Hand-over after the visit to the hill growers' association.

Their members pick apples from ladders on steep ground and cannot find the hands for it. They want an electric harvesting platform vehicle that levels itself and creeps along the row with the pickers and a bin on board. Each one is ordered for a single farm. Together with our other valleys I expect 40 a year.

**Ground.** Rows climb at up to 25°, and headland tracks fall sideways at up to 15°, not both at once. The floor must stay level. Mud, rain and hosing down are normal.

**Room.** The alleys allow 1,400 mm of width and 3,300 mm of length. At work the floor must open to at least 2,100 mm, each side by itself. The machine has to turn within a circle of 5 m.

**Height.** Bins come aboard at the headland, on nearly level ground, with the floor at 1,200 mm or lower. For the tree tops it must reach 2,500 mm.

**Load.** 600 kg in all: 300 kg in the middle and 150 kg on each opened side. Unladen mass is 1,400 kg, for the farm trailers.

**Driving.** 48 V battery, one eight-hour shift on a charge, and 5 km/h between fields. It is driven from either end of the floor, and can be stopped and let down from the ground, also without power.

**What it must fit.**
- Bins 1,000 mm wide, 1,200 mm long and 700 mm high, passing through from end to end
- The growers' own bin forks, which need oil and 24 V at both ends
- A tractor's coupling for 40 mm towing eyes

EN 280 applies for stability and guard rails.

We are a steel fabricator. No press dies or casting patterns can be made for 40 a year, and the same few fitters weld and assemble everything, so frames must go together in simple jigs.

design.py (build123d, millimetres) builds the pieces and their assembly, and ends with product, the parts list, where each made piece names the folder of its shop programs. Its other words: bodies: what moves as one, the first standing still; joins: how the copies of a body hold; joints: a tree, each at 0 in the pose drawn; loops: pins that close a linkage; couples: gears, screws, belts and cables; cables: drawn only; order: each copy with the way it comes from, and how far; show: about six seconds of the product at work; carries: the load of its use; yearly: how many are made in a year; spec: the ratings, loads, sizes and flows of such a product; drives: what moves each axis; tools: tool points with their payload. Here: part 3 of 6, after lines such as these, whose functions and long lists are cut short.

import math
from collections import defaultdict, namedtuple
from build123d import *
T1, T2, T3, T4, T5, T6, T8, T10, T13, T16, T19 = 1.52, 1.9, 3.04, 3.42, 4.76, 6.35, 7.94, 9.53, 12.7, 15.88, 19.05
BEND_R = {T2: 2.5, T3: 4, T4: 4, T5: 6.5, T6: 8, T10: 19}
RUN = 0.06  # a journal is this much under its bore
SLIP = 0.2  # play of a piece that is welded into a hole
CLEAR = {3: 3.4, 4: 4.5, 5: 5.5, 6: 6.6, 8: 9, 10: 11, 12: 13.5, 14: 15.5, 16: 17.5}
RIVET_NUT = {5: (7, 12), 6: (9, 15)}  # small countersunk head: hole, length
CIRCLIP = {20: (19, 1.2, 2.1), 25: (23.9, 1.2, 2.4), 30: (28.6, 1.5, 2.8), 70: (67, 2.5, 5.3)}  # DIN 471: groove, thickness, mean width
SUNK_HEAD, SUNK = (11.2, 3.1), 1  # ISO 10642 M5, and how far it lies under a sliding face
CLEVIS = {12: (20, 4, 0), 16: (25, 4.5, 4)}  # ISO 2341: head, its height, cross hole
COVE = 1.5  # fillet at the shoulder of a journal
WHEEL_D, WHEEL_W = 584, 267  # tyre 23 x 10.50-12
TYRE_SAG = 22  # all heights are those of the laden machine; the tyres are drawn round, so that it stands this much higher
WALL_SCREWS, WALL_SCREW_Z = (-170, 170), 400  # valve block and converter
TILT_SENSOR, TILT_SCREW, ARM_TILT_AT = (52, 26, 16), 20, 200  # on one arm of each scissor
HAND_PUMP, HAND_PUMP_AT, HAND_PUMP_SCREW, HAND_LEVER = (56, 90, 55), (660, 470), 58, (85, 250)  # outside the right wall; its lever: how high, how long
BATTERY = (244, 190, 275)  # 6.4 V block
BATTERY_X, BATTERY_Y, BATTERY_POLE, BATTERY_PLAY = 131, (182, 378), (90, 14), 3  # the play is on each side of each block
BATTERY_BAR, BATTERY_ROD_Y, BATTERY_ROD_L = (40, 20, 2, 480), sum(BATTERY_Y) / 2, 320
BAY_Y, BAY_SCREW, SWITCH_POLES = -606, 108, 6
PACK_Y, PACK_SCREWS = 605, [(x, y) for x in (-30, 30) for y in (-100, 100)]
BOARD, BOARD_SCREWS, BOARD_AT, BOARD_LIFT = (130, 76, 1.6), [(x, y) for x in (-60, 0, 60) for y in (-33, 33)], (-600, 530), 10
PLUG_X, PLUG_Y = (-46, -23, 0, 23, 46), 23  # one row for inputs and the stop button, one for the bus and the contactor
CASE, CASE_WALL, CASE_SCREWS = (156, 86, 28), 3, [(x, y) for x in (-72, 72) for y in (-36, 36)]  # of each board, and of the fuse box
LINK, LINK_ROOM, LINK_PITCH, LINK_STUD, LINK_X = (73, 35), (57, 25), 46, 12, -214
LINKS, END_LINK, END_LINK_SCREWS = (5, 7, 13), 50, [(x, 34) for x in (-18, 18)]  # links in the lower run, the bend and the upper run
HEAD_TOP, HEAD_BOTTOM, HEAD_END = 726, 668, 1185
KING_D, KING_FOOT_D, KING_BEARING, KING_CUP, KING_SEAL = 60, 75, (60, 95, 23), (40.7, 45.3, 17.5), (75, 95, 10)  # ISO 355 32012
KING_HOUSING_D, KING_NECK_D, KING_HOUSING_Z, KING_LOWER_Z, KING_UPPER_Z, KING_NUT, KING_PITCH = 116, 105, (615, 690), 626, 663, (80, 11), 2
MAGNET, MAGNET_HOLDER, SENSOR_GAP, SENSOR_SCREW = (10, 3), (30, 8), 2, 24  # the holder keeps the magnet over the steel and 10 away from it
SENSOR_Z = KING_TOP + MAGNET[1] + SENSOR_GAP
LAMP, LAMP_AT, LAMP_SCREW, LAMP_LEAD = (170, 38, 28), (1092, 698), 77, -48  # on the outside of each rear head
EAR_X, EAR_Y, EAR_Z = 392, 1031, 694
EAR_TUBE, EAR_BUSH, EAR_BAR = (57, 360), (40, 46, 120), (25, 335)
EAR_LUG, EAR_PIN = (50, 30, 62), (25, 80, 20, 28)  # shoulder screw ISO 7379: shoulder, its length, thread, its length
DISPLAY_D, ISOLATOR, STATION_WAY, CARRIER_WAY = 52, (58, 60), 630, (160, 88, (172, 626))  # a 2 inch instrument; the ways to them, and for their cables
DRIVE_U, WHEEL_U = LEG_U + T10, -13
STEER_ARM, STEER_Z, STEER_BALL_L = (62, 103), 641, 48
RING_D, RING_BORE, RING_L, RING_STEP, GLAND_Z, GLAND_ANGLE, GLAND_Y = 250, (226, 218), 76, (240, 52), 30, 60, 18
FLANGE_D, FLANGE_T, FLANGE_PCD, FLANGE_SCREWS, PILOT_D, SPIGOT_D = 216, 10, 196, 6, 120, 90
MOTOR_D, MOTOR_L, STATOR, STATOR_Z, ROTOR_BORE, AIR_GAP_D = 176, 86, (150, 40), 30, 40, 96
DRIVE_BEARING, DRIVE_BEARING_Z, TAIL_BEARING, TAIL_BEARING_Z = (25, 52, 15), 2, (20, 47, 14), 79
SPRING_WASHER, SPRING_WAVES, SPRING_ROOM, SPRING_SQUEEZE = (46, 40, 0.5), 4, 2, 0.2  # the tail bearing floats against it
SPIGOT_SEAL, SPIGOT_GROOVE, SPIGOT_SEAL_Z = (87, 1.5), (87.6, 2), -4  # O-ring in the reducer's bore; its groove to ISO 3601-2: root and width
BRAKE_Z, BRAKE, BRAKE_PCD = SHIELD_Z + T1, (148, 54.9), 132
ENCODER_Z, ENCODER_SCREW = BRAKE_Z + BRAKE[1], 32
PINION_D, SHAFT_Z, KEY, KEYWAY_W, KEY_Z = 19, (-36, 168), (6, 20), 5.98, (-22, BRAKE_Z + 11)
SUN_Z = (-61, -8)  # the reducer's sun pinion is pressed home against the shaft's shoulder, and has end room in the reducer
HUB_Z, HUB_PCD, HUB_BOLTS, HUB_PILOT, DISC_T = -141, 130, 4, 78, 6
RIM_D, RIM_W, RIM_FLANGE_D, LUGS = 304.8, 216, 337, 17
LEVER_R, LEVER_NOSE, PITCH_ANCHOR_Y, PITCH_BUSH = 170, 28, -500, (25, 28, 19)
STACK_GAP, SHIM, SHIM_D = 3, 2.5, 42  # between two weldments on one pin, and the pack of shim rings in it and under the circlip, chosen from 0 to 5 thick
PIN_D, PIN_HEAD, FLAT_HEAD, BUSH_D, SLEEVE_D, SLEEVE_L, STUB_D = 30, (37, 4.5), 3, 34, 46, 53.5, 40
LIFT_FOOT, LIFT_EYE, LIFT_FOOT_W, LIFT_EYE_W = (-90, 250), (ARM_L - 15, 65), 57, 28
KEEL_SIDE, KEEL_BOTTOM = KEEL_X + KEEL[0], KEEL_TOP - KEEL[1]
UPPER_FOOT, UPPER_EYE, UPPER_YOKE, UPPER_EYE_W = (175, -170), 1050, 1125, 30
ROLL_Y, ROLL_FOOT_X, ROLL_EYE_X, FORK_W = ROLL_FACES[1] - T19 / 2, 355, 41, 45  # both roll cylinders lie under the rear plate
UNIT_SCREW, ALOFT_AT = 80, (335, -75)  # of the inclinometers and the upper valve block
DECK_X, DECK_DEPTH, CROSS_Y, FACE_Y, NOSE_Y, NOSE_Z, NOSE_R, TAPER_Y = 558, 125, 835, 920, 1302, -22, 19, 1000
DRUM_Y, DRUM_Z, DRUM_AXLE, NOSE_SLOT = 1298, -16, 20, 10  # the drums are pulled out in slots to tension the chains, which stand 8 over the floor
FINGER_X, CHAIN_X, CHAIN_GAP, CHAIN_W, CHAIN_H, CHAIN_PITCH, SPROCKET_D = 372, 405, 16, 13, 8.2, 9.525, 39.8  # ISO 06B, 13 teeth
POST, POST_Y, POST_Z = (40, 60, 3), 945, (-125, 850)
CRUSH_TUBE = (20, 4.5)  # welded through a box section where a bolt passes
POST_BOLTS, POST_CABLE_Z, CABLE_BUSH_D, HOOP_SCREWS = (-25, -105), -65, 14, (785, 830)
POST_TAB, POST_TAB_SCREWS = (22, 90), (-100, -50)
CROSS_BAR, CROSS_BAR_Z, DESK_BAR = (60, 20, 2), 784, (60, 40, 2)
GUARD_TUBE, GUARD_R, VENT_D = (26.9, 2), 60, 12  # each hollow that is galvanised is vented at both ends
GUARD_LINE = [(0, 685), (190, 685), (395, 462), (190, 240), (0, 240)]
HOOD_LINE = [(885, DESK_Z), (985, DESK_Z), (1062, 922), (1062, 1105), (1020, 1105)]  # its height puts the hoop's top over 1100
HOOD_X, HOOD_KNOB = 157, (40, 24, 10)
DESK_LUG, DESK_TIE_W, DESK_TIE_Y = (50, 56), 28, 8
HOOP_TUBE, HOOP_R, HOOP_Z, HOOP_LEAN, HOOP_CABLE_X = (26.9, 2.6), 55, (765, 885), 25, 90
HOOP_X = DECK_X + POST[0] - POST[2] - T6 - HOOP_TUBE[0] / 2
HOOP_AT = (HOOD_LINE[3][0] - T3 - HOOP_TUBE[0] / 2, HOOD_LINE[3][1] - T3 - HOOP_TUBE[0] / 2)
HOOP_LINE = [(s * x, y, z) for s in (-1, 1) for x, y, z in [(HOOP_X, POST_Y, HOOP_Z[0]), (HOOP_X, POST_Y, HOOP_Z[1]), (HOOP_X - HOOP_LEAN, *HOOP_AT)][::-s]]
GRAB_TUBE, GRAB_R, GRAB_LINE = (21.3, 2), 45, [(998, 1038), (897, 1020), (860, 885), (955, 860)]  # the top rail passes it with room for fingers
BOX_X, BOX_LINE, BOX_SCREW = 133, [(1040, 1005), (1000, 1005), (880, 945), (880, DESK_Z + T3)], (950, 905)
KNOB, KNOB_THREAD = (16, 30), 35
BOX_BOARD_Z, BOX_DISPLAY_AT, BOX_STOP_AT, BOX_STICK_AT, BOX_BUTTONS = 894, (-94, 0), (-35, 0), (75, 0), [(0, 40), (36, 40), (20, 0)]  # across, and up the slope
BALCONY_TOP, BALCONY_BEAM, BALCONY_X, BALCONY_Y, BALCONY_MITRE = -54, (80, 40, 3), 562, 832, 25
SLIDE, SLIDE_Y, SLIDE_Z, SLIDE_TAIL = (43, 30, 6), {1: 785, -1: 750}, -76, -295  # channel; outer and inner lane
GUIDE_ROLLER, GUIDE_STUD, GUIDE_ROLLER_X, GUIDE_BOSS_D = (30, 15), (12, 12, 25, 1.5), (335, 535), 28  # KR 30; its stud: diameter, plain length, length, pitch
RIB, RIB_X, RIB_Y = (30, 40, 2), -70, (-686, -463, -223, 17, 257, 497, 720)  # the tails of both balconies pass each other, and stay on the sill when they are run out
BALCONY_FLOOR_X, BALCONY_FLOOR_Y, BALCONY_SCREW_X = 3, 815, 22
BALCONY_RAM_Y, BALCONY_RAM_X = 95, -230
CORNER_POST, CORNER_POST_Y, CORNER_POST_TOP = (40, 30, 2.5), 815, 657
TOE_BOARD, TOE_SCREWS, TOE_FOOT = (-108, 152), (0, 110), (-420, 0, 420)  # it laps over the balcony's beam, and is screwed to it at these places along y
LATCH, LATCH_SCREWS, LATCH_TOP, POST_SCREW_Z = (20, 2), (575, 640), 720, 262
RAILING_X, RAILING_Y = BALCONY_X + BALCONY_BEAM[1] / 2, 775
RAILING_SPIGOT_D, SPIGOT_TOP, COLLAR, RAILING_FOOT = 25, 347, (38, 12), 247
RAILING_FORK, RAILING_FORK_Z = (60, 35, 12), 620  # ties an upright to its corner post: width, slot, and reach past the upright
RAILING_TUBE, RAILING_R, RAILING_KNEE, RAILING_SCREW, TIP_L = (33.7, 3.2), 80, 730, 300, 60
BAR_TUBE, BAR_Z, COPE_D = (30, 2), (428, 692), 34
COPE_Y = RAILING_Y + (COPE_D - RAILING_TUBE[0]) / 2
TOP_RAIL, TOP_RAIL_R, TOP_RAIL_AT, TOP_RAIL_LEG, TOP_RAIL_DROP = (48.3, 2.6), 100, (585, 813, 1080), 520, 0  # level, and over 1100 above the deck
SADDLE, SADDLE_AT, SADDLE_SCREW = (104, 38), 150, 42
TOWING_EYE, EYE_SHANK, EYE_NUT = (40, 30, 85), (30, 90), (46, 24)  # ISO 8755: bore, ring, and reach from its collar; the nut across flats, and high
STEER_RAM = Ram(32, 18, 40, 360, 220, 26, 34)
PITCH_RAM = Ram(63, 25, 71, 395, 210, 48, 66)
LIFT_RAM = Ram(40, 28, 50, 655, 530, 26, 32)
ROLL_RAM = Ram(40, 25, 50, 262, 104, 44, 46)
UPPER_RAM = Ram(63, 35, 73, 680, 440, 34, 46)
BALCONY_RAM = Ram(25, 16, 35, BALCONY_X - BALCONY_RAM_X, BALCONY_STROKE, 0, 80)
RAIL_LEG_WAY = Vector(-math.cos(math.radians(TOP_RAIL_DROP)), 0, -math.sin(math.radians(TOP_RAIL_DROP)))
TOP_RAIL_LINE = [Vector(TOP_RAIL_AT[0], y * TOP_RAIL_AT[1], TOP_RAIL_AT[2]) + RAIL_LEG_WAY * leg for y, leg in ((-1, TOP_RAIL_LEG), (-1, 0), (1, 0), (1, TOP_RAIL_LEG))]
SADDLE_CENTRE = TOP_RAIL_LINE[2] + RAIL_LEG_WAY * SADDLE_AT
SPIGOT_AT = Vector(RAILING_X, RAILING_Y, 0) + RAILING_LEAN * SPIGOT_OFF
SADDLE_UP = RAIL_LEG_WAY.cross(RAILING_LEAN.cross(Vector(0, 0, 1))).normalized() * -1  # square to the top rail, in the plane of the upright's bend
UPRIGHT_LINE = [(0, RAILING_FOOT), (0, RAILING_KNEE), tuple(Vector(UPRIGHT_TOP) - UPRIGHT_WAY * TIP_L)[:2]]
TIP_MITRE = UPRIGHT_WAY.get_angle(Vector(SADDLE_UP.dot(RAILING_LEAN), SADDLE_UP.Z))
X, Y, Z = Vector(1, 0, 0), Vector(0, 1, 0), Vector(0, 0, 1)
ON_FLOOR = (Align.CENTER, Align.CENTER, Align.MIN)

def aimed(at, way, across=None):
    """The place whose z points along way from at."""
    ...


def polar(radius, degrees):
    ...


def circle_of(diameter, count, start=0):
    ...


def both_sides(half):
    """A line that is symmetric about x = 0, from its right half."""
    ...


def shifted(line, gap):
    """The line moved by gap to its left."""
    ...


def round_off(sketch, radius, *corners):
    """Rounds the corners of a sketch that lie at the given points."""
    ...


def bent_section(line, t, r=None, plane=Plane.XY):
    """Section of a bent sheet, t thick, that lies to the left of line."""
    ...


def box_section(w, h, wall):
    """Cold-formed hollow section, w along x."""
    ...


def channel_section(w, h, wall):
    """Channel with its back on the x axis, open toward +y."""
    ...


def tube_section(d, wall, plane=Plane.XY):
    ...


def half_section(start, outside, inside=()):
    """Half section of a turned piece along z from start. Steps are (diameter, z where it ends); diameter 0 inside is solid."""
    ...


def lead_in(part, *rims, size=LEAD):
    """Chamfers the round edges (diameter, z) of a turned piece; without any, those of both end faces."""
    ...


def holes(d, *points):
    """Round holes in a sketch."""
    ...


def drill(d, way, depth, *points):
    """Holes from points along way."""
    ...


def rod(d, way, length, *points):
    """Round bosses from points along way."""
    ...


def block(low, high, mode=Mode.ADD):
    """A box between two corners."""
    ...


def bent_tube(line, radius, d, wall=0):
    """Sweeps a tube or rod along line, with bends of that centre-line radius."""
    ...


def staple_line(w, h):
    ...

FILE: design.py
# ---------------------------------------------------------------- End frames and desks
def make_post():
    (w, h, wall), (low, high) = POST, POST_Z
    with BuildPart() as post:
        with BuildSketch(Plane.XY.offset(low)):
            add(box_section(w, h, wall))
        extrude(amount=high - low)
        drill(CRUSH_TUBE[0], X, w, *[(-w / 2, 0, z) for z in POST_BOLTS])
        drill(CABLE_BUSH_D, X, wall, (-w / 2, 0, POST_CABLE_Z))
        drill(CLEAR[6], -X, wall, *[(w / 2, 0, z) for z in HOOP_SCREWS])
        drill(VENT_D, -Y, h, *[(0, h / 2, z) for _, z in (GUARD_LINE[0], GUARD_LINE[-1])])  # into both ends of the guard loop
    return post.part


def make_post_tab():
    with BuildPart() as tab:
        with BuildSketch():
            with Locations((0, sum(POST_TAB_SCREWS) / 2)):
                Rectangle(*POST_TAB)
            holes(CLEAR[6], *[(0, z) for z in POST_TAB_SCREWS])
        extrude(amount=T5)
    return tab.part


def make_crush_sleeve():
    with BuildPart() as tube:
        extrude(tube_section(*CRUSH_TUBE), POST[0])
    return tube.part


def make_cross_bar():
    with BuildPart() as bar:
        extrude(box_section(*CROSS_BAR), DECK_X, both=True)
        drill(VENT_D, Y, CROSS_BAR[2], *[(0, -CROSS_BAR[1] / 2, s * (DECK_X - 30)) for s in (-1, 1)])  # drains for galvanising
    return bar.part


def make_guard_loop():
    with BuildPart() as loop:
        bent_tube(GUARD_LINE, GUARD_R, *GUARD_TUBE)
    return loop.part


def make_desk_bar():
    with BuildPart() as bar:
        extrude(box_section(*DESK_BAR), DECK_X - 1, both=True)
    return bar.part


def make_desk_hoop():
    d, wall = HOOP_TUBE
    with BuildPart() as hoop:
        bent_tube(HOOP_LINE, HOOP_R, d, wall)
        for s in (-1, 1):
            drill(CLEAR[6], -X * s, wall + 2, *[(s * (HOOP_X + d / 2), POST_Y, z) for z in HOOP_SCREWS])
        drill(CABLE_BUSH_D, Z, wall + 6, (HOOP_CABLE_X, HOOP_AT[0], HOOP_AT[1] - d / 2))  # the desk's cable runs down inside the hoop
    return hoop.part


def make_hoop_pad():
    """Welded on the hoop's leg, inside the post; it carries the threads."""
    with BuildPart() as pad:
        with BuildSketch():
            with Locations((0, sum(HOOP_SCREWS) / 2)):
                RectangleRounded(20, HOOP_SCREWS[1] - HOOP_SCREWS[0] + 24, 4)
            holes(6, *[(0, z) for z in HOOP_SCREWS])
        extrude(amount=T6)
    return pad.part


def hood_slope():
    """The place of the knob on the hood's underside."""
    low, high = Vector(0, *HOOD_LINE[1]), Vector(0, *HOOD_LINE[2])
    return aimed((low + high) / 2, (high - low).cross(X), X)


def make_desk_hood():
    with BuildPart() as hood:
        extrude(bent_section(HOOD_LINE, T3, plane=Plane.YZ), HOOD_X, both=True)
        slope = Plane(hood_slope())
        drill(6, -slope.z_dir, T3, slope.origin)
    return hood.part


def make_desk_side():
    with BuildPart() as side:
        with BuildSketch() as outline:
            Polygon(*HOOD_LINE, (HOOD_LINE[-1][0], 1050), (HOOD_LINE[0][0], 950), align=None)
            round_off(outline, BEND_R[T3] + T3, *HOOD_LINE[1:4])
            with Locations((HOOP_AT[0] - 30, HOOP_AT[1])):
                SlotCenterToCenter(60, HOOP_TUBE[0] + SLIP, mode=Mode.SUBTRACT)
            holes(CLEAR[6], BOX_SCREW)
        extrude(amount=T3)
    return side.part


def make_desk_lug():
    with BuildPart() as lug:
        with BuildSketch():
            RectangleRounded(*DESK_LUG, 9)
            with Locations((-20, 0)):
                SlotCenterToCenter(40, HOOP_TUBE[0] + SLIP, mode=Mode.SUBTRACT)
        extrude(amount=T19)
        drill(8, -Y, 14, (DESK_TIE_Y, DESK_LUG[1] / 2, T19 / 2))
    return lug.part


def make_desk_tie():
    with BuildPart() as tie:
        with BuildSketch():
            RectangleRounded(2 * (HOOD_X + T3 + T19) + 8, DESK_TIE_W, 4)
            holes(CLEAR[8], *both_sides([(HOOD_X + T3 + T19 / 2, 0)]))
        extrude(amount=T6)
    return tie.part


def make_desk_grab():
    with BuildPart() as grab:
        bent_tube(GRAB_LINE, GRAB_R, *GRAB_TUBE)
    return grab.part


def box_face(spot):
    """The place of a control on the sloping top of the control box."""
    high, low = Vector(0, *BOX_LINE[1]), Vector(0, *BOX_LINE[2])
    return aimed((high + low) / 2, X.cross(high - low), X) * Pos(spot)


def make_control_box():
    with BuildPart() as box:
        extrude(bent_section(BOX_LINE, T3, plane=Plane.YZ), BOX_X, both=True)
        for spot, d in ((BOX_DISPLAY_AT, DISPLAY_D + 0.5), (BOX_STICK_AT, 40), *[(spot, 22.3) for spot in (BOX_STOP_AT, *BOX_BUTTONS)]):  # 22 mm buttons, IEC 60947-5-1
            face = Plane(box_face(spot))
            drill(d, -face.z_dir, T3, face.origin)
        drill(CLEAR[3], Y, T3, *[(x, BOX_LINE[3][0], BOX_BOARD_Z + z) for x, z in CASE_SCREWS])
    return box.part


def make_control_box_end():
    inside = shifted(BOX_LINE, T3)
    with BuildPart() as end:
        with BuildSketch() as outline:
            Polygon(*inside, (HOOD_LINE[1][0] - 6, inside[-1][1]), (inside[0][0], 912), align=None)
            round_off(outline, BEND_R[T3], *inside[1:3])
            holes(6, BOX_SCREW)
        extrude(amount=T6)
    return end.part


# ---------------------------------------------------------------- Balconies
def make_balcony_beam():
    h, w, wall = BALCONY_BEAM
    short = BALCONY_Y - h * math.tan(math.radians(BALCONY_MITRE))
    with BuildPart() as beam:
        extrude(box_section(h, w, wall), BALCONY_Y, both=True)
        with BuildSketch(Plane.XZ):
            Polygon((-h / 2, -short), (h / 2, -BALCONY_Y), (h / 2, BALCONY_Y), (-h / 2, short), align=None)
        extrude(amount=w, both=True, mode=Mode.INTERSECT)
        drill(CRUSH_TUBE[0], Y, w, (h / 2 + SLIDE_Z - BALCONY_TOP, -w / 2, BALCONY_RAM_Y))
        drill(RAILING_SPIGOT_D, X, h, *[(-h / 2, SPIGOT_AT.X - RAILING_X, end * SPIGOT_AT.Y) for end in (-1, 1)])
        drill(VENT_D, -X, wall, *[(h / 2, 0, end * CORNER_POST_Y) for end in (-1, 1)])
        drill(VENT_D, Y, wall, *[((h - RIB[1]) / 2, -w / 2, y) for y in RIB_Y])
        drill(RIVET_NUT[6][0], -Y, wall, *[(0, w / 2, y) for y in TOE_FOOT])
    return beam.part


def make_balcony_slide():
    with BuildPart() as slide:
        extrude(channel_section(*SLIDE), BALCONY_X - SLIDE_TAIL)
    return slide.part


def make_balcony_rib():
    w, h, wall = RIB
    with BuildPart() as rib:
        with BuildSketch(Plane.XY.offset(RIB_X)):
            add(box_section(w, h, wall))
        extrude(amount=BALCONY_X - RIB_X)
        drill(RIVET_NUT[5][0], -Y, wall, (0, h / 2, BALCONY_FLOOR_X + BALCONY_SCREW_X), (0, h / 2, BALCONY_X - BALCONY_SCREW_X))
    return rib.part


def make_corner_post():
    w, h, wall = CORNER_POST
    with BuildPart() as post:
        with BuildSketch(Plane.XY.offset(BALCONY_TOP)):
            add(box_section(w, h, wall))
        extrude(amount=CORNER_POST_TOP - BALCONY_TOP)
        drill(RIVET_NUT[6][0], -X, w, *[(w / 2, 0, z) for z in TOE_SCREWS])  # through, so that one post serves both ends
        drill(4, -Y, wall, *[(0, h / 2, z) for z in LATCH_SCREWS])
        drill(6, -Y, wall, (0, h / 2, POST_SCREW_Z))
    return post.part


def make_railing_fork():
    """Welded on a corner post; the origin is the upright's axis, and y points to the post."""
    (w, slot, reach), root = RAILING_FORK, CORNER_POST_Y - CORNER_POST[1] / 2 - RAILING_Y
    with BuildPart() as fork:
        with BuildSketch() as outline:
            Polygon(*both_sides([(w / 2, -reach), (w / 2, reach), (CORNER_POST[0] / 2, root)]), align=None)
            round_off(outline, 5, (-w / 2, -reach), (w / 2, -reach))
            with Locations((0, -reach)):
                SlotCenterToCenter(2 * reach, slot, rotation=90, mode=Mode.SUBTRACT)
        extrude(amount=T6)
    return fork.part


def make_railing_spigot():
    """Bright bar h11, welded through both walls of the balcony's beam."""
    foot = BALCONY_TOP - BALCONY_BEAM[0]
    with BuildPart() as spigot:
        rod(RAILING_SPIGOT_D, Z, SPIGOT_TOP - foot, (0, 0, foot))
        lead_in(spigot, (RAILING_SPIGOT_D, foot))
        lead_in(spigot, (RAILING_SPIGOT_D, SPIGOT_TOP), size=4)
        drill(8, -X, 18, (RAILING_SPIGOT_D / 2, 0, RAILING_SCREW))
    return spigot.part


def make_railing_collar():
    d, h = COLLAR
    with BuildPart() as collar:
        revolve(half_section(0, [(d, h)], [(RAILING_SPIGOT_D + 0.3, h)]), Axis.Z)
        lead_in(collar)
    return collar.part


def make_toe_board():
    low, high = TOE_BOARD
    with BuildPart() as board:
        with BuildSketch():
            with Locations((0, (low + high) / 2)):
                RectangleRounded(2 * CORNER_POST_Y + CORNER_POST[1], high - low, 5)
            holes(CLEAR[6], *[(k * CORNER_POST_Y, z) for k in (-1, 1) for z in TOE_SCREWS], *[(y, BALCONY_TOP - BALCONY_BEAM[0] / 2) for y in TOE_FOOT])
            holes(24, (BALCONY_RAM_Y, SLIDE_Z))  # for the head of the cylinder's screw
        extrude(amount=T3)
    return board.part


def make_railing_upright():
    d, wall = RAILING_TUBE
    with BuildPart() as upright:
        bent_tube(UPRIGHT_LINE, RAILING_R, d, wall)
        drill(CLEAR[8], -X, wall + 2, (d / 2, RAILING_SCREW, 0))
    return upright.part


def make_railing_tip():
    """The upright's slanted end is sawn from straight tube and welded on"""
    with BuildPart() as tip:
        extrude(tube_section(*RAILING_TUBE, Plane.XY.offset(-TIP_L)), 2 * TIP_L)
        split(bisect_by=Plane.XY.rotated((0, -TIP_MITRE, 0)), keep=Keep.BOTTOM)
    return tip.part


def make_railing_bar():
    with BuildPart() as bar:
        extrude(tube_section(*BAR_TUBE), RAILING_Y - 9, both=True)
        drill(COPE_D, Y, BAR_TUBE[0], *[(0, -BAR_TUBE[0] / 2, s * COPE_Y) for s in (-1, 1)])  # coped to the uprights
    return bar.part


def make_railing_saddle():
    with BuildPart() as saddle:
        with BuildSketch():
            SlotOverall(*SADDLE)
            holes(CLEAR[6], (-SADDLE_SCREW, 0), (SADDLE_SCREW, 0))
        extrude(amount=T8)
    return saddle.part


def mirrored(vector, end):
    """A point or direction at the rear end of a balcony, or its twin at the front."""
    return Vector(vector.X, end * vector.Y, vector.Z)


def make_top_rail():
    d, wall = TOP_RAIL
    with BuildPart() as rail:
        bent_tube(TOP_RAIL_LINE, TOP_RAIL_R, d, wall)
        for end in (-1, 1):
            drill(RIVET_NUT[6][0], mirrored(SADDLE_UP, end), wall + 2, *[mirrored(SADDLE_CENTRE - SADDLE_UP * (d / 2) + RAIL_LEG_WAY * (s * SADDLE_SCREW), end) for s in (-1, 1)])
    return rail.part


# ---------------------------------------------------------------- Standard parts
def socket_head(head, height, key, d, length, dome=False):
    with BuildPart() as screw:
        revolve(half_section(-length, [(d, 0), (head, height)]), Axis.Z)
        top = screw.edges().group_by(Axis.Z)[-1]
        fillet(top, 0.85 * min(height, head / 2 - key / 1.7)) if dome else chamfer(top, d / 10)
        with BuildSketch(Plane.XY.offset(height)):
            RegularPolygon(key / 2, 6, major_radius=False)
        extrude(amount=-0.55 * height, mode=Mode.SUBTRACT)
    return screw.part


def make_cap_screw(d, length):
    head, key = {3: (5.5, 2.5), 4: (7, 3), 5: (8.5, 4), 6: (10, 5), 8: (13, 6), 10: (16, 8), 16: (24, 14)}[d]  # ISO 4762
    return socket_head(head, d, key, d, length)


def make_button_screw(d, length):
    head, height, key = {5: (9.5, 2.75, 3), 6: (10.5, 3.3, 4), 8: (14, 4.4, 5), 10: (17.5, 5.5, 6)}[d]  # ISO 7380
    return socket_head(head, height, key, d, length, dome=True)


def make_hex_bolt(d, length):
    flats, height = {8: (13, 5.3), 10: (16, 6.4), 14: (21, 8.8), 16: (24, 10)}[d]  # ISO 4017
    with BuildPart() as bolt:
        with BuildSketch():
            RegularPolygon(flats / 2, 6, major_radius=False)
        extrude(amount=height)
        rod(d, -Z, length, (0, 0, 0))
    return bolt.part


def make_sunk_screw(length):
    head, height = SUNK_HEAD
    with BuildPart() as screw:  # ISO 10642 M5
        with BuildSketch(Plane.XZ):
            Polygon((0, 0), (head / 2, 0), (2.5, -height), (2.5, -length), (0, -length), align=None)
        revolve(axis=Axis.Z)
        with BuildSketch():
            RegularPolygon(1.5, 6, major_radius=False)
        extrude(amount=-2, mode=Mode.SUBTRACT)
    return screw.part


def make_clevis_pin(d, grip):
    head, height, hole = CLEVIS[d]
    with BuildPart() as shank:
        revolve(half_section(-grip - 10, [(d - 0.1, 0), (head, height)]), Axis.Z)
        lead_in(shank, size=1.5)
        if hole:
            drill(hole, Y, d, (0, -d / 2, -grip - hole / 2))
    return shank.part


def make_r_clip(d):
    """Its straight leg lies along y, through the pin."""
    wire = CLEVIS[d][2] - 0.6
    waist, belly = 1.3 * wire, (d + wire) / 2 - 0.1
    with BuildPart() as clip:
        bent_tube([(0, -1.4 * d), (0, 2.2 * d), (4 * wire, 2.2 * d), (waist, 0.8 * d), *[polar(belly / math.cos(math.radians(15)), a) for a in (15, -15)], (waist, -0.8 * d), (belly, -1.4 * d)], wire, wire)
    return clip.part


def make_spring_washer():
    (outside, bore, t), bow = SPRING_WASHER, SPRING_ROOM + SPRING_SQUEEZE - SPRING_WASHER[2]
    half = 0.9 * bore / 2 * math.sin(math.pi / SPRING_WAVES)
    with BuildPart() as washer:
        Cylinder(outside / 2 + 1, t, align=ON_FLOOR)
        for k in range(SPRING_WAVES):
            for z, mode in ((t, Mode.ADD), (0, Mode.SUBTRACT)):
                with BuildSketch(Plane.XZ.rotated((0, 0, 360 * k / SPRING_WAVES)).offset(half + 0.5)):
                    with BuildLine():
                        ThreePointArc((-half, z), (0, z + bow), (half, z))
                        Line((-half, z), (half, z))
                    make_face()
                extrude(amount=outside / 2 - half + 1, mode=mode)
        extrude(tube_section(outside - 0.2, (outside - bore) / 2), 2 * SPRING_ROOM, mode=Mode.INTERSECT)
    return washer.part


def make_towing_eye():
    (bore, ring, reach), (d, length) = TOWING_EYE, EYE_SHANK
    with BuildPart() as eye:  # its collar bears on z = 0
        revolve(half_section(-length, [(d, 0), (2 * d - 4, 12), (ring - 2, reach - (bore + ring) / 2)]), Axis.Z)
        with Locations(aimed(Z * reach, Y, Z)):
            Torus((bore + ring) / 2, ring / 2, rotation=(0, 0, 90))
    return eye.part


def make_eye_nut():
    flats, height = EYE_NUT
    with BuildPart() as nut:
        with BuildSketch():
            RegularPolygon(flats / 2, 6, major_radius=False)
            holes(EYE_SHANK[0], (0, 0))
        extrude(amount=height)
    return nut.part


def make_shoulder_screw():
    d, length, thread, tip = EAR_PIN
    with BuildPart() as screw:
        add(socket_head(36, 18, 12, d - RUN, length))
        rod(thread, -Z, tip, (0, 0, -length))
    return screw.part


def make_box_knob():
    d, length = KNOB
    with BuildPart() as knob:
        revolve(half_section(-KNOB_THREAD, [(6, 0), (d - 5, length / 2), (d, length)]), Axis.Z)
        lead_in(knob, (d, length), size=2)
    return knob.part


def make_hood_knob():
    d, high, stud = HOOD_KNOB
    with BuildPart() as knob:
        revolve(half_section(-stud, [(6, 0), (16, high / 2), (d, high)]), Axis.Z)
        drill(12, Z, high, *circle_of(d + 4, 6))
    return knob.part


def make_latch():
    """Its foot lies on y = 0; lever and bail are drawn as one with it"""
    (w, t), (low, high) = LATCH, LATCH_SCREWS
    with BuildPart() as latch:
        block((-w / 2, 0, low - 8), (w / 2, t, high + 8))
        block((2 - w / 2, 0, low + 8), (w / 2 - 2, 12, high - 8))
        bent_tube([(x, 8, high - 20 + z) for x, z in staple_line(w - 2, LATCH_TOP - high + 20)], 6, 4)
        drill(CLEAR[4], Y, t, *[(0, 0, z) for z in LATCH_SCREWS])
    return latch.part


def make_board_case():
    w, h, deep = CASE
    with BuildPart() as case:
        with BuildSketch():
            RectangleRounded(w, h, 6)
        extrude(amount=deep)
        with BuildSketch(Plane.XY.offset(CASE_WALL)):
            RectangleRounded(w - 2 * CASE_WALL, h - 2 * CASE_WALL, 3)
        extrude(amount=deep, mode=Mode.SUBTRACT)
        rod(9, Z, deep, *CASE_SCREWS)
        rod(6.5, Z, BOARD_LIFT, *BOARD_SCREWS)
        drill(3, Z, 10, *CASE_SCREWS)
        drill(3, -Z, 10, *[(x, y, deep) for x, y in CASE_SCREWS])
        drill(3, -Z, 7, *[(x, y, BOARD_LIFT) for x, y in BOARD_SCREWS])
    return case.part


def make_case_lid():
    glands = [(x, s * PLUG_Y) for x in PLUG_X for s in (-1, 1)]
    with BuildPart() as lid:  # without its gasket, and the seals and blanks of its glands
        with BuildSketch():
            RectangleRounded(CASE[0], CASE[1], 6)
            holes(CLEAR[3], *CASE_SCREWS)
        extrude(amount=CASE_WALL)
        rod(15, Z, CASE_WALL + 8, *glands)
        drill(7.5, Z, CASE_WALL + 8, *glands)
    return lid.part


def make_chain_link(holed, studded):
    """A link from its holes at y = 0 to its studs at y = LINK_PITCH; -z is the outside of the bend, where the covers of two links butt
    and keep the chain from bending back. Only the head may swing both ways. Without the stops that set the radius"""
    (w, h), (room, high), pitch = LINK, LINK_ROOM, LINK_PITCH
    split, whole = (w + room) / 4, holed and studded
    first, last = 0 if holed else pitch - END_LINK, pitch if studded else END_LINK
    body = first + holed * (h + 1) / 2, last - studded * (h + 1) / 2
    with BuildPart() as link:
        for x in (room / 2, -w / 2):
            block((x, body[0], -h / 2), (x + (w - room) / 2, body[1], h / 2))
        for there, y, inner, outer, toward in ((holed, 0, split + 0.15, w / 2, 1), (studded, pitch, room / 2, split - 0.15, -1)):
            for x in (inner, -outer) if there else ():
                rod(h, X, outer - inner, (x, y, 0))
                with Locations((x, y + toward * pitch / 4, 0)):
                    Box(outer - inner, pitch / 2, h, align=(Align.MIN, Align.CENTER, Align.CENTER))
        if holed:
            drill(LINK_STUD + 0.3, X, w, (-w / 2, 0, 0))
        if studded:
            rod(LINK_STUD, X, (w - room) / 2, (room / 2, pitch, 0), (-w / 2, pitch, 0))
        block((-room / 2, first + (0.03 if studded else 10) * holed, -h / 2), (room / 2, last - 0.03 * studded, -high / 2))
        if whole:
            block((-room / 2, body[0], high / 2), (room / 2, body[1], h / 2))
        else:
            drill(CLEAR[5], Z, h, *[(x, y if holed else pitch - y, -h / 2) for x, y in END_LINK_SCREWS])
    return link.part


def make_spacer(outside, bore, length):
    with BuildPart() as spacer:
        extrude(tube_section(outside, (outside - bore) / 2), length)
    return spacer.part


def make_nut(d):
    flats, height, collar = {3: (5.5, 2.4, 1.6), 8: (13, 6.8, 2.4)}[d]  # ISO 10511
    with BuildPart() as nut:
        with BuildSketch():
            RegularPolygon(flats / 2, 6, major_radius=False)
            holes(d, (0, 0))
        extrude(amount=height)
        extrude(tube_section(0.9 * flats, (0.9 * flats - d) / 2), height + collar)
    return nut.part


def make_rivet_nut(d):
    hole, length = RIVET_NUT[d]
    with BuildPart() as nut:  # flush at z = 0; without the fold behind the wall
        revolve(half_section(-length, [(hole, 0)], [(d, -length / 2), (d + 0.6, 0)]), Axis.Z)
    return nut.part


def make_battery_rod():
    with BuildPart() as stud:
        rod(8, -Z, BATTERY_ROD_L, (0, 0, 0))
    return stud.part


def make_circlip(d):
    groove, thick, width = CIRCLIP[d]
    with BuildPart() as clip:  # without its lugs
        with BuildSketch():
            Circle(groove / 2 + width)
            holes(groove, (0, 0))
            Rectangle(1, groove, align=(Align.CENTER, Align.MAX), mode=Mode.SUBTRACT)
        extrude(amount=thick)
    return clip.part


def make_bush(bore, outside, length):
    with BuildPart() as bush:
        extrude(tube_section(outside, (outside - bore) / 2), length)
        lead_in(bush, size=0.4)
    return bush.part


def make_flanged_bush():
    with BuildPart() as bush:
        revolve(half_section(-2, [(42, 0), (BUSH_D, 14)], [(PIN_D, 14)]), Axis.Z)
    return bush.part


def make_bearing_ring(size, outer):
    bore, outside, width = size
    race = bore + 0.32 * (outside - bore)
    with BuildPart() as ring:  # the balls are drawn as a bead in the outer ring
        revolve(half_section(0, [(outside if outer else race, width)], [(race + 0.1 if outer else bore, width)]), Axis.Z)
        with Locations((0, 0, width / 2)):
            Torus(race / 2, 1.2 if outer else 1.25, mode=Mode.ADD if outer else Mode.SUBTRACT)
    return ring.part


def make_taper_cup():
    outside, (small, large, width) = KING_BEARING[1], KING_CUP
    with BuildPart() as cup:  # its back lies on z = 0
        with BuildSketch(Plane.XZ):
            Polygon((small, 0), (outside / 2, 0), (outside / 2, width), (large, width), align=None)
        revolve(axis=Axis.Z)
    return cup.part


def make_taper_cone():
    (bore, _, width), (small, large, cup), rib = KING_BEARING, KING_CUP, KING_FOOT_D / 2
    with BuildPart() as cone:  # with its rollers and cage
        with BuildSketch(Plane.XZ):
            Polygon((bore / 2, 0), (rib - 3, 0), (rib - 3, 1), (small + 0.2, 1), (large - 0.05, cup), (rib, cup + 2), (rib, width), (bore / 2 + COVE, width), (bore / 2, width - COVE), align=None)
        revolve(axis=Axis.Z)
    return cone.part


def make_shaft_seal(bore, outside, width):
    with BuildPart() as seal:
        with BuildSketch(Plane.XZ):
            Polygon((bore / 2 + 2, 0), (outside / 2, 0), (outside / 2, width), (outside / 2 - 2.5, width), (outside / 2 - 2.5, 2.3), (bore / 2 + 3, 2.3),
                    (bore / 2 + 3, width - 1), (bore / 2, width - 2.3), align=None)
        revolve(axis=Axis.Z)
    return seal.part


def make_kingpin_nut():
    d, h = KING_NUT
    with BuildPart() as nut:
        revolve(half_section(0, [(d - 7, 1.5), (d, h)], [(KING_D, h)]), Axis.Z)
        with PolarLocations(d / 2, 4):
            Box(6, 7, 3 * h, mode=Mode.SUBTRACT)
    return nut.part


def make_magnet():
    with BuildPart() as magnet:
        Cylinder(MAGNET[0] / 2 - 0.05, MAGNET[1], align=ON_FLOOR)
    return magnet.part


def make_angle_sensor():
    with BuildPart() as sensor:  # hangs from z = 0
        with BuildSketch(Plane.XY.offset(-7)):
            SlotOverall(2 * SENSOR_SCREW + 12, 16, rotation=90)
            holes(3, (0, -SENSOR_SCREW), (0, SENSOR_SCREW))
        extrude(amount=7)
        rod(32, -Z, HEAD_TOP - SENSOR_Z, (0, 0, 0))
    return sensor.part


def make_key():
    with BuildPart() as key:
        with BuildSketch():
            SlotOverall(KEY[1], KEY[0])
        extrude(amount=KEY[0])
    return key.part


def make_can_seal():
    with BuildPart() as ring:
        Torus(RING_STEP[0] / 2 - 1, 1.5)
    return ring.part


def make_spigot_seal():
    cord = SPIGOT_SEAL[1]
    with BuildPart() as ring:
        Torus((SPIGOT_GROOVE[0] + cord) / 2, cord / 2)
    return ring.part


def make_gland(thread):
    with BuildPart() as gland:
        with BuildSketch():
            RegularPolygon(15, 6, major_radius=False)
        extrude(amount=7)
        rod(29, Z, 24, (0, 0, 0))
        fillet(gland.edges().group_by(Axis.Z)[-1], 3)
        rod(25, -Z, thread, (0, 0, 0))
        drill(18, Z, 24 + thread, (0, 0, -thread))
    return gland.part


def make_rod_end():
    with BuildPart() as body:  # the ball's bore lies along y, the stud points to -z
        rod(60, Y, 22, (0, -11, 0))
        fillet(body.edges().filter_by(GeomType.CIRCLE), 3)
        revolve(half_section(-94, [(24, EAR_BAR[1] - EAR_X), (27, -26)]), Axis.Z)
        Sphere(21.5, mode=Mode.SUBTRACT)
    return body.part


def make_rod_end_ball():
    with BuildPart() as ball:
        Sphere(21.45)
        Box(50, 31, 50, mode=Mode.INTERSECT)
        drill(EAR_PIN[0], Y, 40, (0, -20, 0))
    return ball.part


def make_post_plug():
    w, h, wall = CORNER_POST
    with BuildPart() as plug:
        with BuildSketch():
            RectangleRounded(w, h, 1.5 * wall)
        extrude(amount=4)
        with BuildSketch():
            RectangleRounded(w - 2 * wall, h - 2 * wall, 0.5 * wall)
        extrude(amount=-13)
    return plug.part


def make_tube_plug(d, wall):
    with BuildPart() as plug:
        revolve(half_section(-14, [(d - 2 * wall + 0.04, 0), (d, d / 6)]), Axis.Z)
        fillet(plug.edges().group_by(Axis.Z)[-1], d / 7)
    return plug.part


def make_grommet(hole, t=T5):
    with BuildPart() as grommet:
        revolve(half_section(-2, [(hole + 5, 0), (hole, t), (hole + 5, t + 2)], [(hole - 4, t + 2)]), Axis.Z)
    return grommet.part


def make_cable_bush(length):
    with BuildPart() as bush:
        revolve(half_section(-length, [(CABLE_BUSH_D + 0.04, 0), (CABLE_BUSH_D + 4, 2)], [(CABLE_BUSH_D - 4, 2)]), Axis.Z)
    return bush.part


def make_track_roller():
    d, w = GUIDE_ROLLER
    with BuildPart() as follower:  # KR 30; its ring and its stud are drawn as one
        revolve(half_section(-GUIDE_STUD[2], [(GUIDE_STUD[0], 0), (d, w)]), Axis.Z)
        lead_in(follower, (d, 0), (d, w))
        with BuildSketch(Plane.XY.offset(w)):
            RegularPolygon(3, 6, major_radius=False)
        extrude(amount=-5, mode=Mode.SUBTRACT)
    return follower.part

# ---------------------------------------------------------------- Wheels and drive units, bought
def make_rim():
    bead, half, flange = RIM_D / 2, RIM_W / 2, RIM_FLANGE_D / 2
    line = [(flange, -half - 11), (flange, -half), (bead, -half), (bead, -72), (138, -58), (138, 30), (bead, 50), (bead, half), (flange, half), (flange, half + 11)]
    disc = HUB_Z + DRIVE_U - WHEEL_U
    with BuildPart() as rim:  # z = 0 is the wheel's middle; -z is outboard
        revolve(bent_section(line, 3.5, 2, Plane.XZ), Axis.Z)
        with BuildSketch(Plane.XZ):
            Polygon((HUB_PILOT / 2, disc), (100, disc), (116, disc - 14), (135, disc - 14), (135, disc - 14 - DISC_T), (114, disc - 14 - DISC_T), (98, disc - DISC_T),
                    (HUB_PILOT / 2, disc - DISC_T), align=None)
        revolve(axis=Axis.Z)
        drill(CLEAR[14], -Z, DISC_T, *[(x, y, disc) for x, y in circle_of(HUB_PCD, HUB_BOLTS)])
    return rim.part


def tyre_section():
    """From bead to bead over the side walls and the crown."""
    bead, half, flange = RIM_D / 2, RIM_W / 2, RIM_FLANGE_D / 2 + 0.5
    crown, shoulder, wall = WHEEL_D / 2 - 19, (252, 117), WHEEL_W / 2 - 5
    with BuildSketch(Plane.XZ) as section:
        with BuildLine():
            Polyline((flange, -half), (bead, -half), (bead, half), (flange, half))
            for s in (-1, 1):
                ThreePointArc((flange, s * half), (215, s * wall), (shoulder[0], s * shoulder[1]))
            ThreePointArc((shoulder[0], -shoulder[1]), (crown, 0), shoulder)
        make_face()
        round_off(section, 22, shoulder, (shoulder[0], -shoulder[1]))
    return section.sketch


def tyre_lug(side):
    """One curved bar of the chevron tread, from the middle over the shoulder."""
    with BuildPart() as lug:
        with BuildSketch(Plane(origin=Y * 215, x_dir=-X, z_dir=Y)):
            with BuildLine():
                ThreePointArc((-60, side * -6), (-2, side * 52), (38, side * 138))
                Line((38, side * 138), (66, side * 138))
                ThreePointArc((66, side * 138), (22, side * 44), (-46, side * -18))
                Line((-46, side * -18), (-60, side * -6))
            make_face()
        extrude(amount=100, dir=Y)
        with BuildSketch(Plane.XZ):
            with BuildLine():
                Polyline((275, -115), (254, -WHEEL_W / 2), (208, -123), (208, 123), (254, WHEEL_W / 2), (275, 115))
                ThreePointArc((275, -115), (WHEEL_D / 2, 0), (275, 115))
            make_face()
        revolve(axis=Axis.Z, mode=Mode.INTERSECT)
    return lug.part


def make_tyre():
    bead, half = RIM_D / 2, RIM_W / 2 - 14
    with BuildPart() as tyre:
        revolve(tyre_section(), Axis.Z)
        for side in (-1, 1):
            with PolarLocations(0, LUGS, start_angle=90 * (side + 1) / LUGS):
                add(tyre_lug(side))
        with BuildSketch(Plane.XZ):  # air
            Polygon((bead, -half), (208, -half - 19), (241, -half - 3), (259, 0), (241, half + 3), (208, half + 19), (bead, half), align=None)
        revolve(axis=Axis.Z, mode=Mode.SUBTRACT)
    return tyre.part


def make_reducer_housing():
    with BuildPart() as housing:
        revolve(half_section(HUB_Z + 16, [(186, -T10 - 14), (FLANGE_D, -T10), (PILOT_D, -0.5)], [(150, -62), (36, -8), (SPIGOT_D, -0.5)]), Axis.Z)
        lead_in(housing, (SPIGOT_D, -0.5), size=1)
        drill(10, -Z, 14, *[(x, y, -T10) for x, y in circle_of(FLANGE_PCD, FLANGE_SCREWS)])
    return housing.part


def make_reducer_hub():
    with BuildPart() as hub:
        revolve(half_section(HUB_Z - 34, [(HUB_PILOT - 0.1, HUB_Z), (168, HUB_Z + 15.8), (150 - RUN, -62.2)]), Axis.Z)
        fillet(hub.edges().group_by(Axis.Z)[0], 14)
        drill(14, Z, 26, *[(x, y, HUB_Z) for x, y in circle_of(HUB_PCD, HUB_BOLTS)])
    return hub.part


def keyed_bore(d, low, high):
    drill(d, Z, high - low, (0, 0, low))
    block((0, -KEY[0] / 2, low), (d / 2 + 2.8, KEY[0] / 2, high), Mode.SUBTRACT)


def make_reducer_sun():
    with BuildPart() as sun:
        revolve(half_section(SUN_Z[0], [(36 - RUN, SUN_Z[1])]), Axis.Z)
        keyed_bore(PINION_D, SHAFT_Z[0] - 2, SUN_Z[1])
    return sun.part


def make_stator():
    d, length = STATOR
    with BuildPart() as stator:  # the stack between its two end windings
        revolve(half_section(-9, [(d - 9, 0), (d - 0.04, length), (d - 9, length + 9)], [(AIR_GAP_D + 6, 0), (AIR_GAP_D, length), (AIR_GAP_D + 6, length + 9)]), Axis.Z)
        lead_in(stator, size=3)
    return stator.part


def make_rotor():
    with BuildPart() as rotor:
        revolve(half_section(0, [(AIR_GAP_D - 1.2, STATOR[1])], [(ROTOR_BORE, STATOR[1])]), Axis.Z)
        with PolarLocations(AIR_GAP_D / 2, 10):
            Box(6, 2, 3 * STATOR[1], mode=Mode.SUBTRACT)  # between the magnets
    return rotor.part


def make_brake_body():
    d, length = BRAKE
    with BuildPart() as body:  # coil and armature plate on three sleeves
        revolve(half_section(10.2, [(d - 1, 18), (d, length)], [(35, length)]), Axis.Z)
        rod(11, Z, 11, *circle_of(BRAKE_PCD, 3, 90))
        drill(6.4, Z, length, *circle_of(BRAKE_PCD, 3, 90))
        drill(3, -Z, 9, (-ENCODER_SCREW, 0, length), (ENCODER_SCREW, 0, length))
    return body.part


def make_brake_disc():
    with BuildPart() as disc:
        revolve(half_section(0.1, [(116, 10.1), (34, 25)]), Axis.Z)
        keyed_bore(TAIL_BEARING[0], 0, 25)
    return disc.part


def make_encoder_head():
    with BuildPart() as head:
        with BuildSketch():
            SlotOverall(2 * ENCODER_SCREW + 12, 20)
            holes(CLEAR[3], (-ENCODER_SCREW, 0), (ENCODER_SCREW, 0))
        extrude(amount=3)
        rod(52, Z, 15, (0, 0, 0))
        drill(33, Z, 15, (0, 0, 0))
    return head.part


def make_encoder_ring():
    return make_spacer(32, TAIL_BEARING[0], 10)


# ---------------------------------------------------------------- Hydraulic cylinders, bought; they point along z, and their pins lie along x
def ram_ports(ram):
    return ram.tail + 22, ram.closed - ram.nose - 38


def ram_barrel(ram, ports=Y):
    front = ram.closed - ram.nose
    with BuildPart() as barrel:
        revolve(half_section(ram.tail, [(ram.tube, front)], [(0, ram.tail + 14), (ram.bore, front - 28), (ram.rod + 0.1, front)]), Axis.Z)
        lead_in(barrel, (ram.tube, ram.tail), (ram.tube, front), size=2)
        rod(20, ports, 9.5 + (ram.tube - ram.bore) / 2, *[ports * (ram.bore / 2 + 0.5) + Z * z for z in ram_ports(ram)])  # ports G1/4
    return barrel.part


def ram_rod(ram, end):
    room = ram.closed - ram.nose - 28 - ram.stroke
    with BuildPart() as piston:
        revolve(half_section(ram.tail + 14.5, [(ram.bore - 0.1, room - 0.5), (ram.rod, ram.closed - end)]), Axis.Z)
    return piston.part


def ram_eye(z, toward, reach, d, outside, width, slot=0, throat=0):
    """An eye at z on a neck that runs by reach toward the barrel; with a slot, a fork."""
    with BuildPart() as eye:
        rod(outside, X, width, (-width / 2, 0, z))
        with Locations((0, 0, z + toward * reach / 2)):
            Box(width if slot else min(width, 0.6 * outside), 0.7 * outside, reach)
        drill(d + 0.1, X, width, (-width / 2, 0, z))
        if slot:
            with Locations((0, 0, z)):
                Box(slot, 2 * outside, 2 * throat, mode=Mode.SUBTRACT)
    return eye.part


def ball_eye(z, toward, reach):
    with BuildPart() as eye:
        add(ram_eye(z, toward, reach, 20, 44, 16))
        with Locations((0, 0, z)):
            Sphere(16.04, mode=Mode.SUBTRACT)
    return eye.part


def joined(*shapes):
    with BuildPart() as whole:
        for shape in shapes:
            add(shape)
    return whole.part


def make_steering_barrel():
    return joined(ram_barrel(STEER_RAM), ball_eye(0, 1, STEER_RAM.tail + 1))


def make_steering_rod():
    return joined(ram_rod(STEER_RAM, 22), ball_eye(STEER_RAM.closed, -1, 26))


def make_steering_ball():
    with BuildPart() as ball:
        Sphere(16)
        Cylinder(10.5, STEER_BALL_L)
        rod(30, Z, 8, (0, 0, -STEER_BALL_L / 2), (0, 0, STEER_BALL_L / 2 - 8))  # spacers
        Cylinder(8.05, STEER_BALL_L, mode=Mode.SUBTRACT)
    return ball.part


def make_pitch_barrel():
    return joined(ram_barrel(PITCH_RAM, X), ram_eye(0, 1, PITCH_RAM.tail + 1, PITCH_BUSH[0], 50, FORK_W, T19 + 3, PITCH_RAM.tail - 1))


def make_pitch_rod():
    return joined(ram_rod(PITCH_RAM, 61), ram_eye(PITCH_RAM.closed, -1, 63, PITCH_BUSH[0], 50, FORK_W, T19 + 1, 53))


def make_lift_barrel():
    return joined(ram_barrel(LIFT_RAM), ram_eye(0, 1, LIFT_RAM.tail + 1, 25, 44, LIFT_FOOT_W))


def make_lift_rod():
    return joined(ram_rod(LIFT_RAM, 24), ram_eye(LIFT_RAM.closed, -1, 26, 25, 44, LIFT_EYE_W))


def make_roll_barrel():
    return joined(ram_barrel(ROLL_RAM), ram_eye(0, 1, ROLL_RAM.tail + 1, 20, 40, FORK_W, T19 + 1, 36))


def make_roll_rod():
    return joined(ram_rod(ROLL_RAM, 42), ram_eye(ROLL_RAM.closed, -1, 44, 20, 40, FORK_W, T16 + 2, 36))


def make_upper_barrel():
    return joined(ram_barrel(UPPER_RAM), ram_eye(0, 1, UPPER_RAM.tail + 1, PIN_D, 54, 2 * (KEEL_SIDE - STACK_GAP)))


def make_upper_rod():
    return joined(ram_rod(UPPER_RAM, 36), ram_eye(UPPER_RAM.closed, -1, 38, PIN_D, 54, UPPER_EYE_W))


def make_balcony_barrel():
    with BuildPart() as barrel:
        add(ram_barrel(BALCONY_RAM))
        drill(10, Z, 12, (0, 0, 0))
    return barrel.part


def make_balcony_rod():
    with BuildPart() as piston:
        add(ram_rod(BALCONY_RAM, 0))
        drill(10, -Z, 24, (0, 0, BALCONY_RAM.closed))
    return piston.part


# ---------------------------------------------------------------- Electrics and hydraulics, bought
def make_battery():
    w, d, h = BATTERY
    with BuildPart() as battery:
        Box(w, d, h, align=ON_FLOOR)
        fillet(battery.edges().filter_by(Axis.Z), 8)
        rod(20, Z, BATTERY_POLE[1], (-BATTERY_POLE[0], 0, h), (BATTERY_POLE[0], 0, h))  # poles
    return battery.part


def bay_unit(w, h, poles):
    """A finned case that stands on a foot with two screws, with its terminals on top."""
    with BuildPart() as unit:
        with BuildSketch():
            RectangleRounded(w, 2 * BAY_SCREW + 18, 4)
            holes(CLEAR[5], (0, -BAY_SCREW), (0, BAY_SCREW))
        extrude(amount=5)
        Box(w, 2 * BAY_SCREW - 30, h, align=ON_FLOOR)
        with Locations((w / 2, 0, 20)), GridLocations(1, 24, 1, 7):
            Box(20, 14, h, align=ON_FLOOR, mode=Mode.SUBTRACT)
        rod(12, Z, 12, *[(-8, (k - (poles - 1) / 2) * 32, h) for k in range(poles)])
    return unit.part


def make_inverter():
    return bay_unit(52, 170, 5)


def make_charger():
    return bay_unit(84, 170, 3)


def make_main_switch():
    return bay_unit(72, 120, SWITCH_POLES)


def make_fuse_box():
    w, h, deep = CASE
    with BuildPart() as box:
        with BuildSketch():
            RectangleRounded(w, h, 6)
        extrude(amount=deep + CASE_WALL)
        fillet(box.edges().group_by(Axis.Z)[-1], 3)
        drill(3, Z, 10, *CASE_SCREWS)
    return box.part


def wall_unit(height, depth):
    """A block on a back plate with two screws."""
    with BuildPart() as unit:
        with BuildSketch():
            RectangleRounded(WALL_SCREWS[1] - WALL_SCREWS[0] + 26, height, 5)
            holes(CLEAR[8], *[(x, 0) for x in WALL_SCREWS])
        extrude(amount=6)
        Box(WALL_SCREWS[1] - WALL_SCREWS[0] - 40, height, depth, align=ON_FLOOR)
    return unit.part


def make_converter():
    return wall_unit(80, 45)


def make_valve_block():
    with BuildPart() as valves:
        add(wall_unit(70, 60))
        rod(36, Y, 70, *[((k - 3) * 42, 35, 32) for k in range(7)])  # the solenoids hang below; the ports are on top
    return valves.part


def keel_unit(depth):
    span = 2 * UNIT_SCREW
    with BuildPart() as unit:
        with BuildSketch():
            RectangleRounded(span + 20, 56, 5)
            holes(CLEAR[6], (-span / 2, 0), (span / 2, 0))
        extrude(amount=5)
        Box(span - 24, 56, depth, align=ON_FLOOR)
    return unit.part


def make_upper_valve_block():
    with BuildPart() as valves:
        add(keel_unit(30))
        rod(28, Z, 22, *[((k - 1.5) * 33, 0, 30) for k in range(4)])  # solenoids
    return valves.part


def make_inclinometer():
    return keel_unit(24)


def make_tilt_sensor():
    length, w, h = TILT_SENSOR
    with BuildPart() as sensor:
        with BuildSketch():
            RectangleRounded(length, w, 4)
            holes(CLEAR[4], (-TILT_SCREW, 0), (TILT_SCREW, 0))
        extrude(amount=4)
        Box(2 * TILT_SCREW - 12, w, h, align=ON_FLOOR)
    return sensor.part


def make_power_pack():
    with BuildPart() as pack:
        with BuildSketch():
            RectangleRounded(90, 226, 6)
            holes(CLEAR[8], *PACK_SCREWS)
        extrude(amount=6)
        block((-40, -70, 6), (40, 70, 165))  # manifold and pump
        rod(140, -X, 195, (-40, 0, 92))  # motor
        block((40, -85, 12), (240, 85, 185))  # tank
        rod(44, Z, 22, (190, 0, 185))  # filler
        rod(56, Z, 60, (0, -30, 165))  # filter
    return pack.part


def make_control_body(d=22):
    """Collar, threaded neck and contacts of a control; the panel's front is z = 0."""
    with BuildPart() as body:
        revolve(half_section(-45, [(d - 2, -16), (d, 0), (d + 7.5, 11)]), Axis.Z)
    return body.part


def make_fixing_ring(d=22):
    return make_spacer(d + 7, d, 6)


def make_stop_head():
    with BuildPart() as head:
        revolve(half_section(11, [(20, 20), (40, 39)]), Axis.Z)
        fillet(head.edges().group_by(Axis.Z)[-1], 9)
    return head.part


def make_key_switch():
    with BuildPart() as switch:
        add(make_control_body())
        block((-1.5, -9, 11), (1.5, 9, 30))  # key
    return switch.part


def make_display():
    with BuildPart() as display:
        add(make_control_body(DISPLAY_D))
        drill(DISPLAY_D - 4, -Z, 3, (0, 0, 11))  # the screen lies behind its bezel
    return display.part


def make_horn():
    with BuildPart() as horn:
        add(make_control_body())
        drill(8, -Z, 6, (0, 0, 11))
    return horn.part


def make_battery_isolator():
    d, length = ISOLATOR
    with BuildPart() as isolator:  # it comes through the plate from behind; with its key as one
        revolve(half_section(-T8 - length, [(d, -T8), (39, 10)]), Axis.Z)
        block((-18, -4, 10), (18, 4, 32))
        drill(7, Y, 8, (0, -4, 22))  # for a padlock
    return isolator.part


def make_hand_pump():
    (w, h, deep), reach = HAND_PUMP, HAND_LEVER
    with BuildPart() as pump:  # its ports lie in its foot; with lever and selector as one
        with BuildSketch():
            RectangleRounded(w, 2 * HAND_PUMP_SCREW + 22, 6)
            holes(CLEAR[8], (0, -HAND_PUMP_SCREW), (0, HAND_PUMP_SCREW))
        extrude(amount=6)
        Box(w, h, deep, align=ON_FLOOR)
        rod(30, Z, 18, (0, -h / 4, deep))  # selector
        rod(26, Y, reach[0] - h / 2 + 12, (0, h / 2, deep - 14))  # plunger
        rod(16, Z, reach[1], (0, reach[0], deep - 14))  # lever
    return pump.part


def make_joystick():
    with BuildPart() as stick:
        add(make_control_body(39))
        with Locations((0, 0, 11)):
            Cone(20, 6, 26, align=ON_FLOOR)
        with Locations((0, 0, 48)):
            Sphere(15)
    return stick.part


def make_tail_lamp():
    length, w, h = LAMP
    with BuildPart() as lamp:  # foot and lens as one
        with BuildSketch():
            RectangleRounded(length, w, 8)
            holes(CLEAR[4], (-LAMP_SCREW, 0), (LAMP_SCREW, 0))
        extrude(amount=3)
        with BuildSketch():
            RectangleRounded(2 * LAMP_SCREW - 12, w, 8)
        extrude(amount=h)
        fillet(lamp.edges().group_by(Axis.Z)[-1], 6)
    return lamp.part


def make_hitch_socket():
    with BuildPart() as socket:  # seven poles, ISO 1724, with its flap
        revolve(half_section(-T8, [(25, 0), (62, 6), (50, 36), (56, 42)]), Axis.Z)
        block((-10, -38, 28), (10, -22, 42))
    return socket.part


def make_pull_handle():
    with BuildPart() as handle:  # drawn pushed in, with its housing as one
        revolve(half_section(-T8 - 8, [(16, 0), (24, 8), (10, 28), (36, 44)]), Axis.Z)
        fillet(handle.edges().group_by(Axis.Z)[-1], 6)
    return handle.part


def make_coupling():
    with BuildPart() as coupling:
        revolve(half_section(-T8, [(16, 0), (22, 30)]), Axis.Z)
    return coupling.part


def make_dust_cap():
    with BuildPart() as cap:
        revolve(half_section(10, [(28, 44)], [(21.4, 30), (0, 44)]), Axis.Z)
        lead_in(cap, (28, 44), size=3)
        with BuildSketch(Plane.XY.offset(36)):  # its tab
            with Locations((0, -30)):
                SlotCenterToCenter(50, 14, rotation=90)
        extrude(amount=4)
    return cap.part


def make_conveyor_axle():
    half = (DECK_X - FINGER_X) / 2 - T5
    with BuildPart() as axle:
        revolve(half_section(-half, [(DRUM_AXLE, CHAIN_X - (DECK_X + FINGER_X) / 2 + 14.2), (34, half - 12), (DRUM_AXLE, half)], [(10, 18 - half), (0, half - 18), (10, half)]), Axis.Z)
    return axle.part


def make_conveyor_shell():
    half, chain = (DECK_X - FINGER_X) / 2 - T5, CHAIN_X - (DECK_X + FINGER_X) / 2
    with BuildPart() as shell:  # the sprocket is drawn at its root
        revolve(half_section(1 - half, [(46, chain - CHAIN_GAP / 2), (SPROCKET_D - CHAIN_H, chain + CHAIN_GAP / 2), (46, half - 9)],
                             [(DRUM_AXLE + RUN, chain + 14), (34 + RUN, half - 11.8), (DRUM_AXLE + RUN, half - 9)]), Axis.Z)
        lead_in(shell, (46, 1 - half), (46, half - 9), size=2)
    return shell.part


def make_bin_chain():
    with BuildPart() as chain:  # a band with a window for every fourth link on top
        with BuildSketch(Plane.YZ):
            SlotCenterToCenter(2 * DRUM_Y, SPROCKET_D + CHAIN_H)
            SlotCenterToCenter(2 * DRUM_Y, SPROCKET_D - CHAIN_H + 0.04, mode=Mode.SUBTRACT)
        extrude(amount=CHAIN_W / 2, both=True)
        with BuildSketch(Plane.XY.offset(SPROCKET_D / 2)):
            with GridLocations(1, 4 * CHAIN_PITCH, 1, int(DRUM_Y / CHAIN_PITCH / 2)):
                Rectangle(6, 2 * CHAIN_PITCH)
        extrude(amount=CHAIN_H, both=True, mode=Mode.SUBTRACT)
    return chain.part


# ---------------------------------------------------------------- Benches: where each copy stands, what holds it, and how it comes in
PLACES, BODIES = defaultdict(list), defaultdict(list, frame=[])
JOINS, ORDER, JOINTS, LOOPS, COUPLES, DRIVES = [], [], [], [], [], []
SIDES, ENDS = {-1: "left", 1: "right"}, {-1: "front", 1: "rear"}
SCREWS, RAMS, BEARERS, TILT_SENSORS, HOUSINGS, CHAIN = {}, {}, {}, {}, {}, []  # the screw sizes in use, and each cylinder, floor bearer, tilt sensor, kingpin housing and link of the cable chain


def listed(vector):
    return [round(v, 6) for v in Vector(vector)]


def standing(point):
    """A point of the laden machine, on its round tyres."""
    return listed(Vector(point) + Z * TYRE_SAG)


def across(x):
    """The place of a plate that is drawn in y and z, from x on."""
    return Plane.YZ.offset(x).location


def beside(side, x, t):
    """The same on the left or right, with its inner face x from the middle."""
    return across(x if side > 0 else -x - t)


def along(y):
    """The place of a plate that is drawn in x and z as seen from outside, from y on."""
    return aimed((0, y, 0), Y, -X)
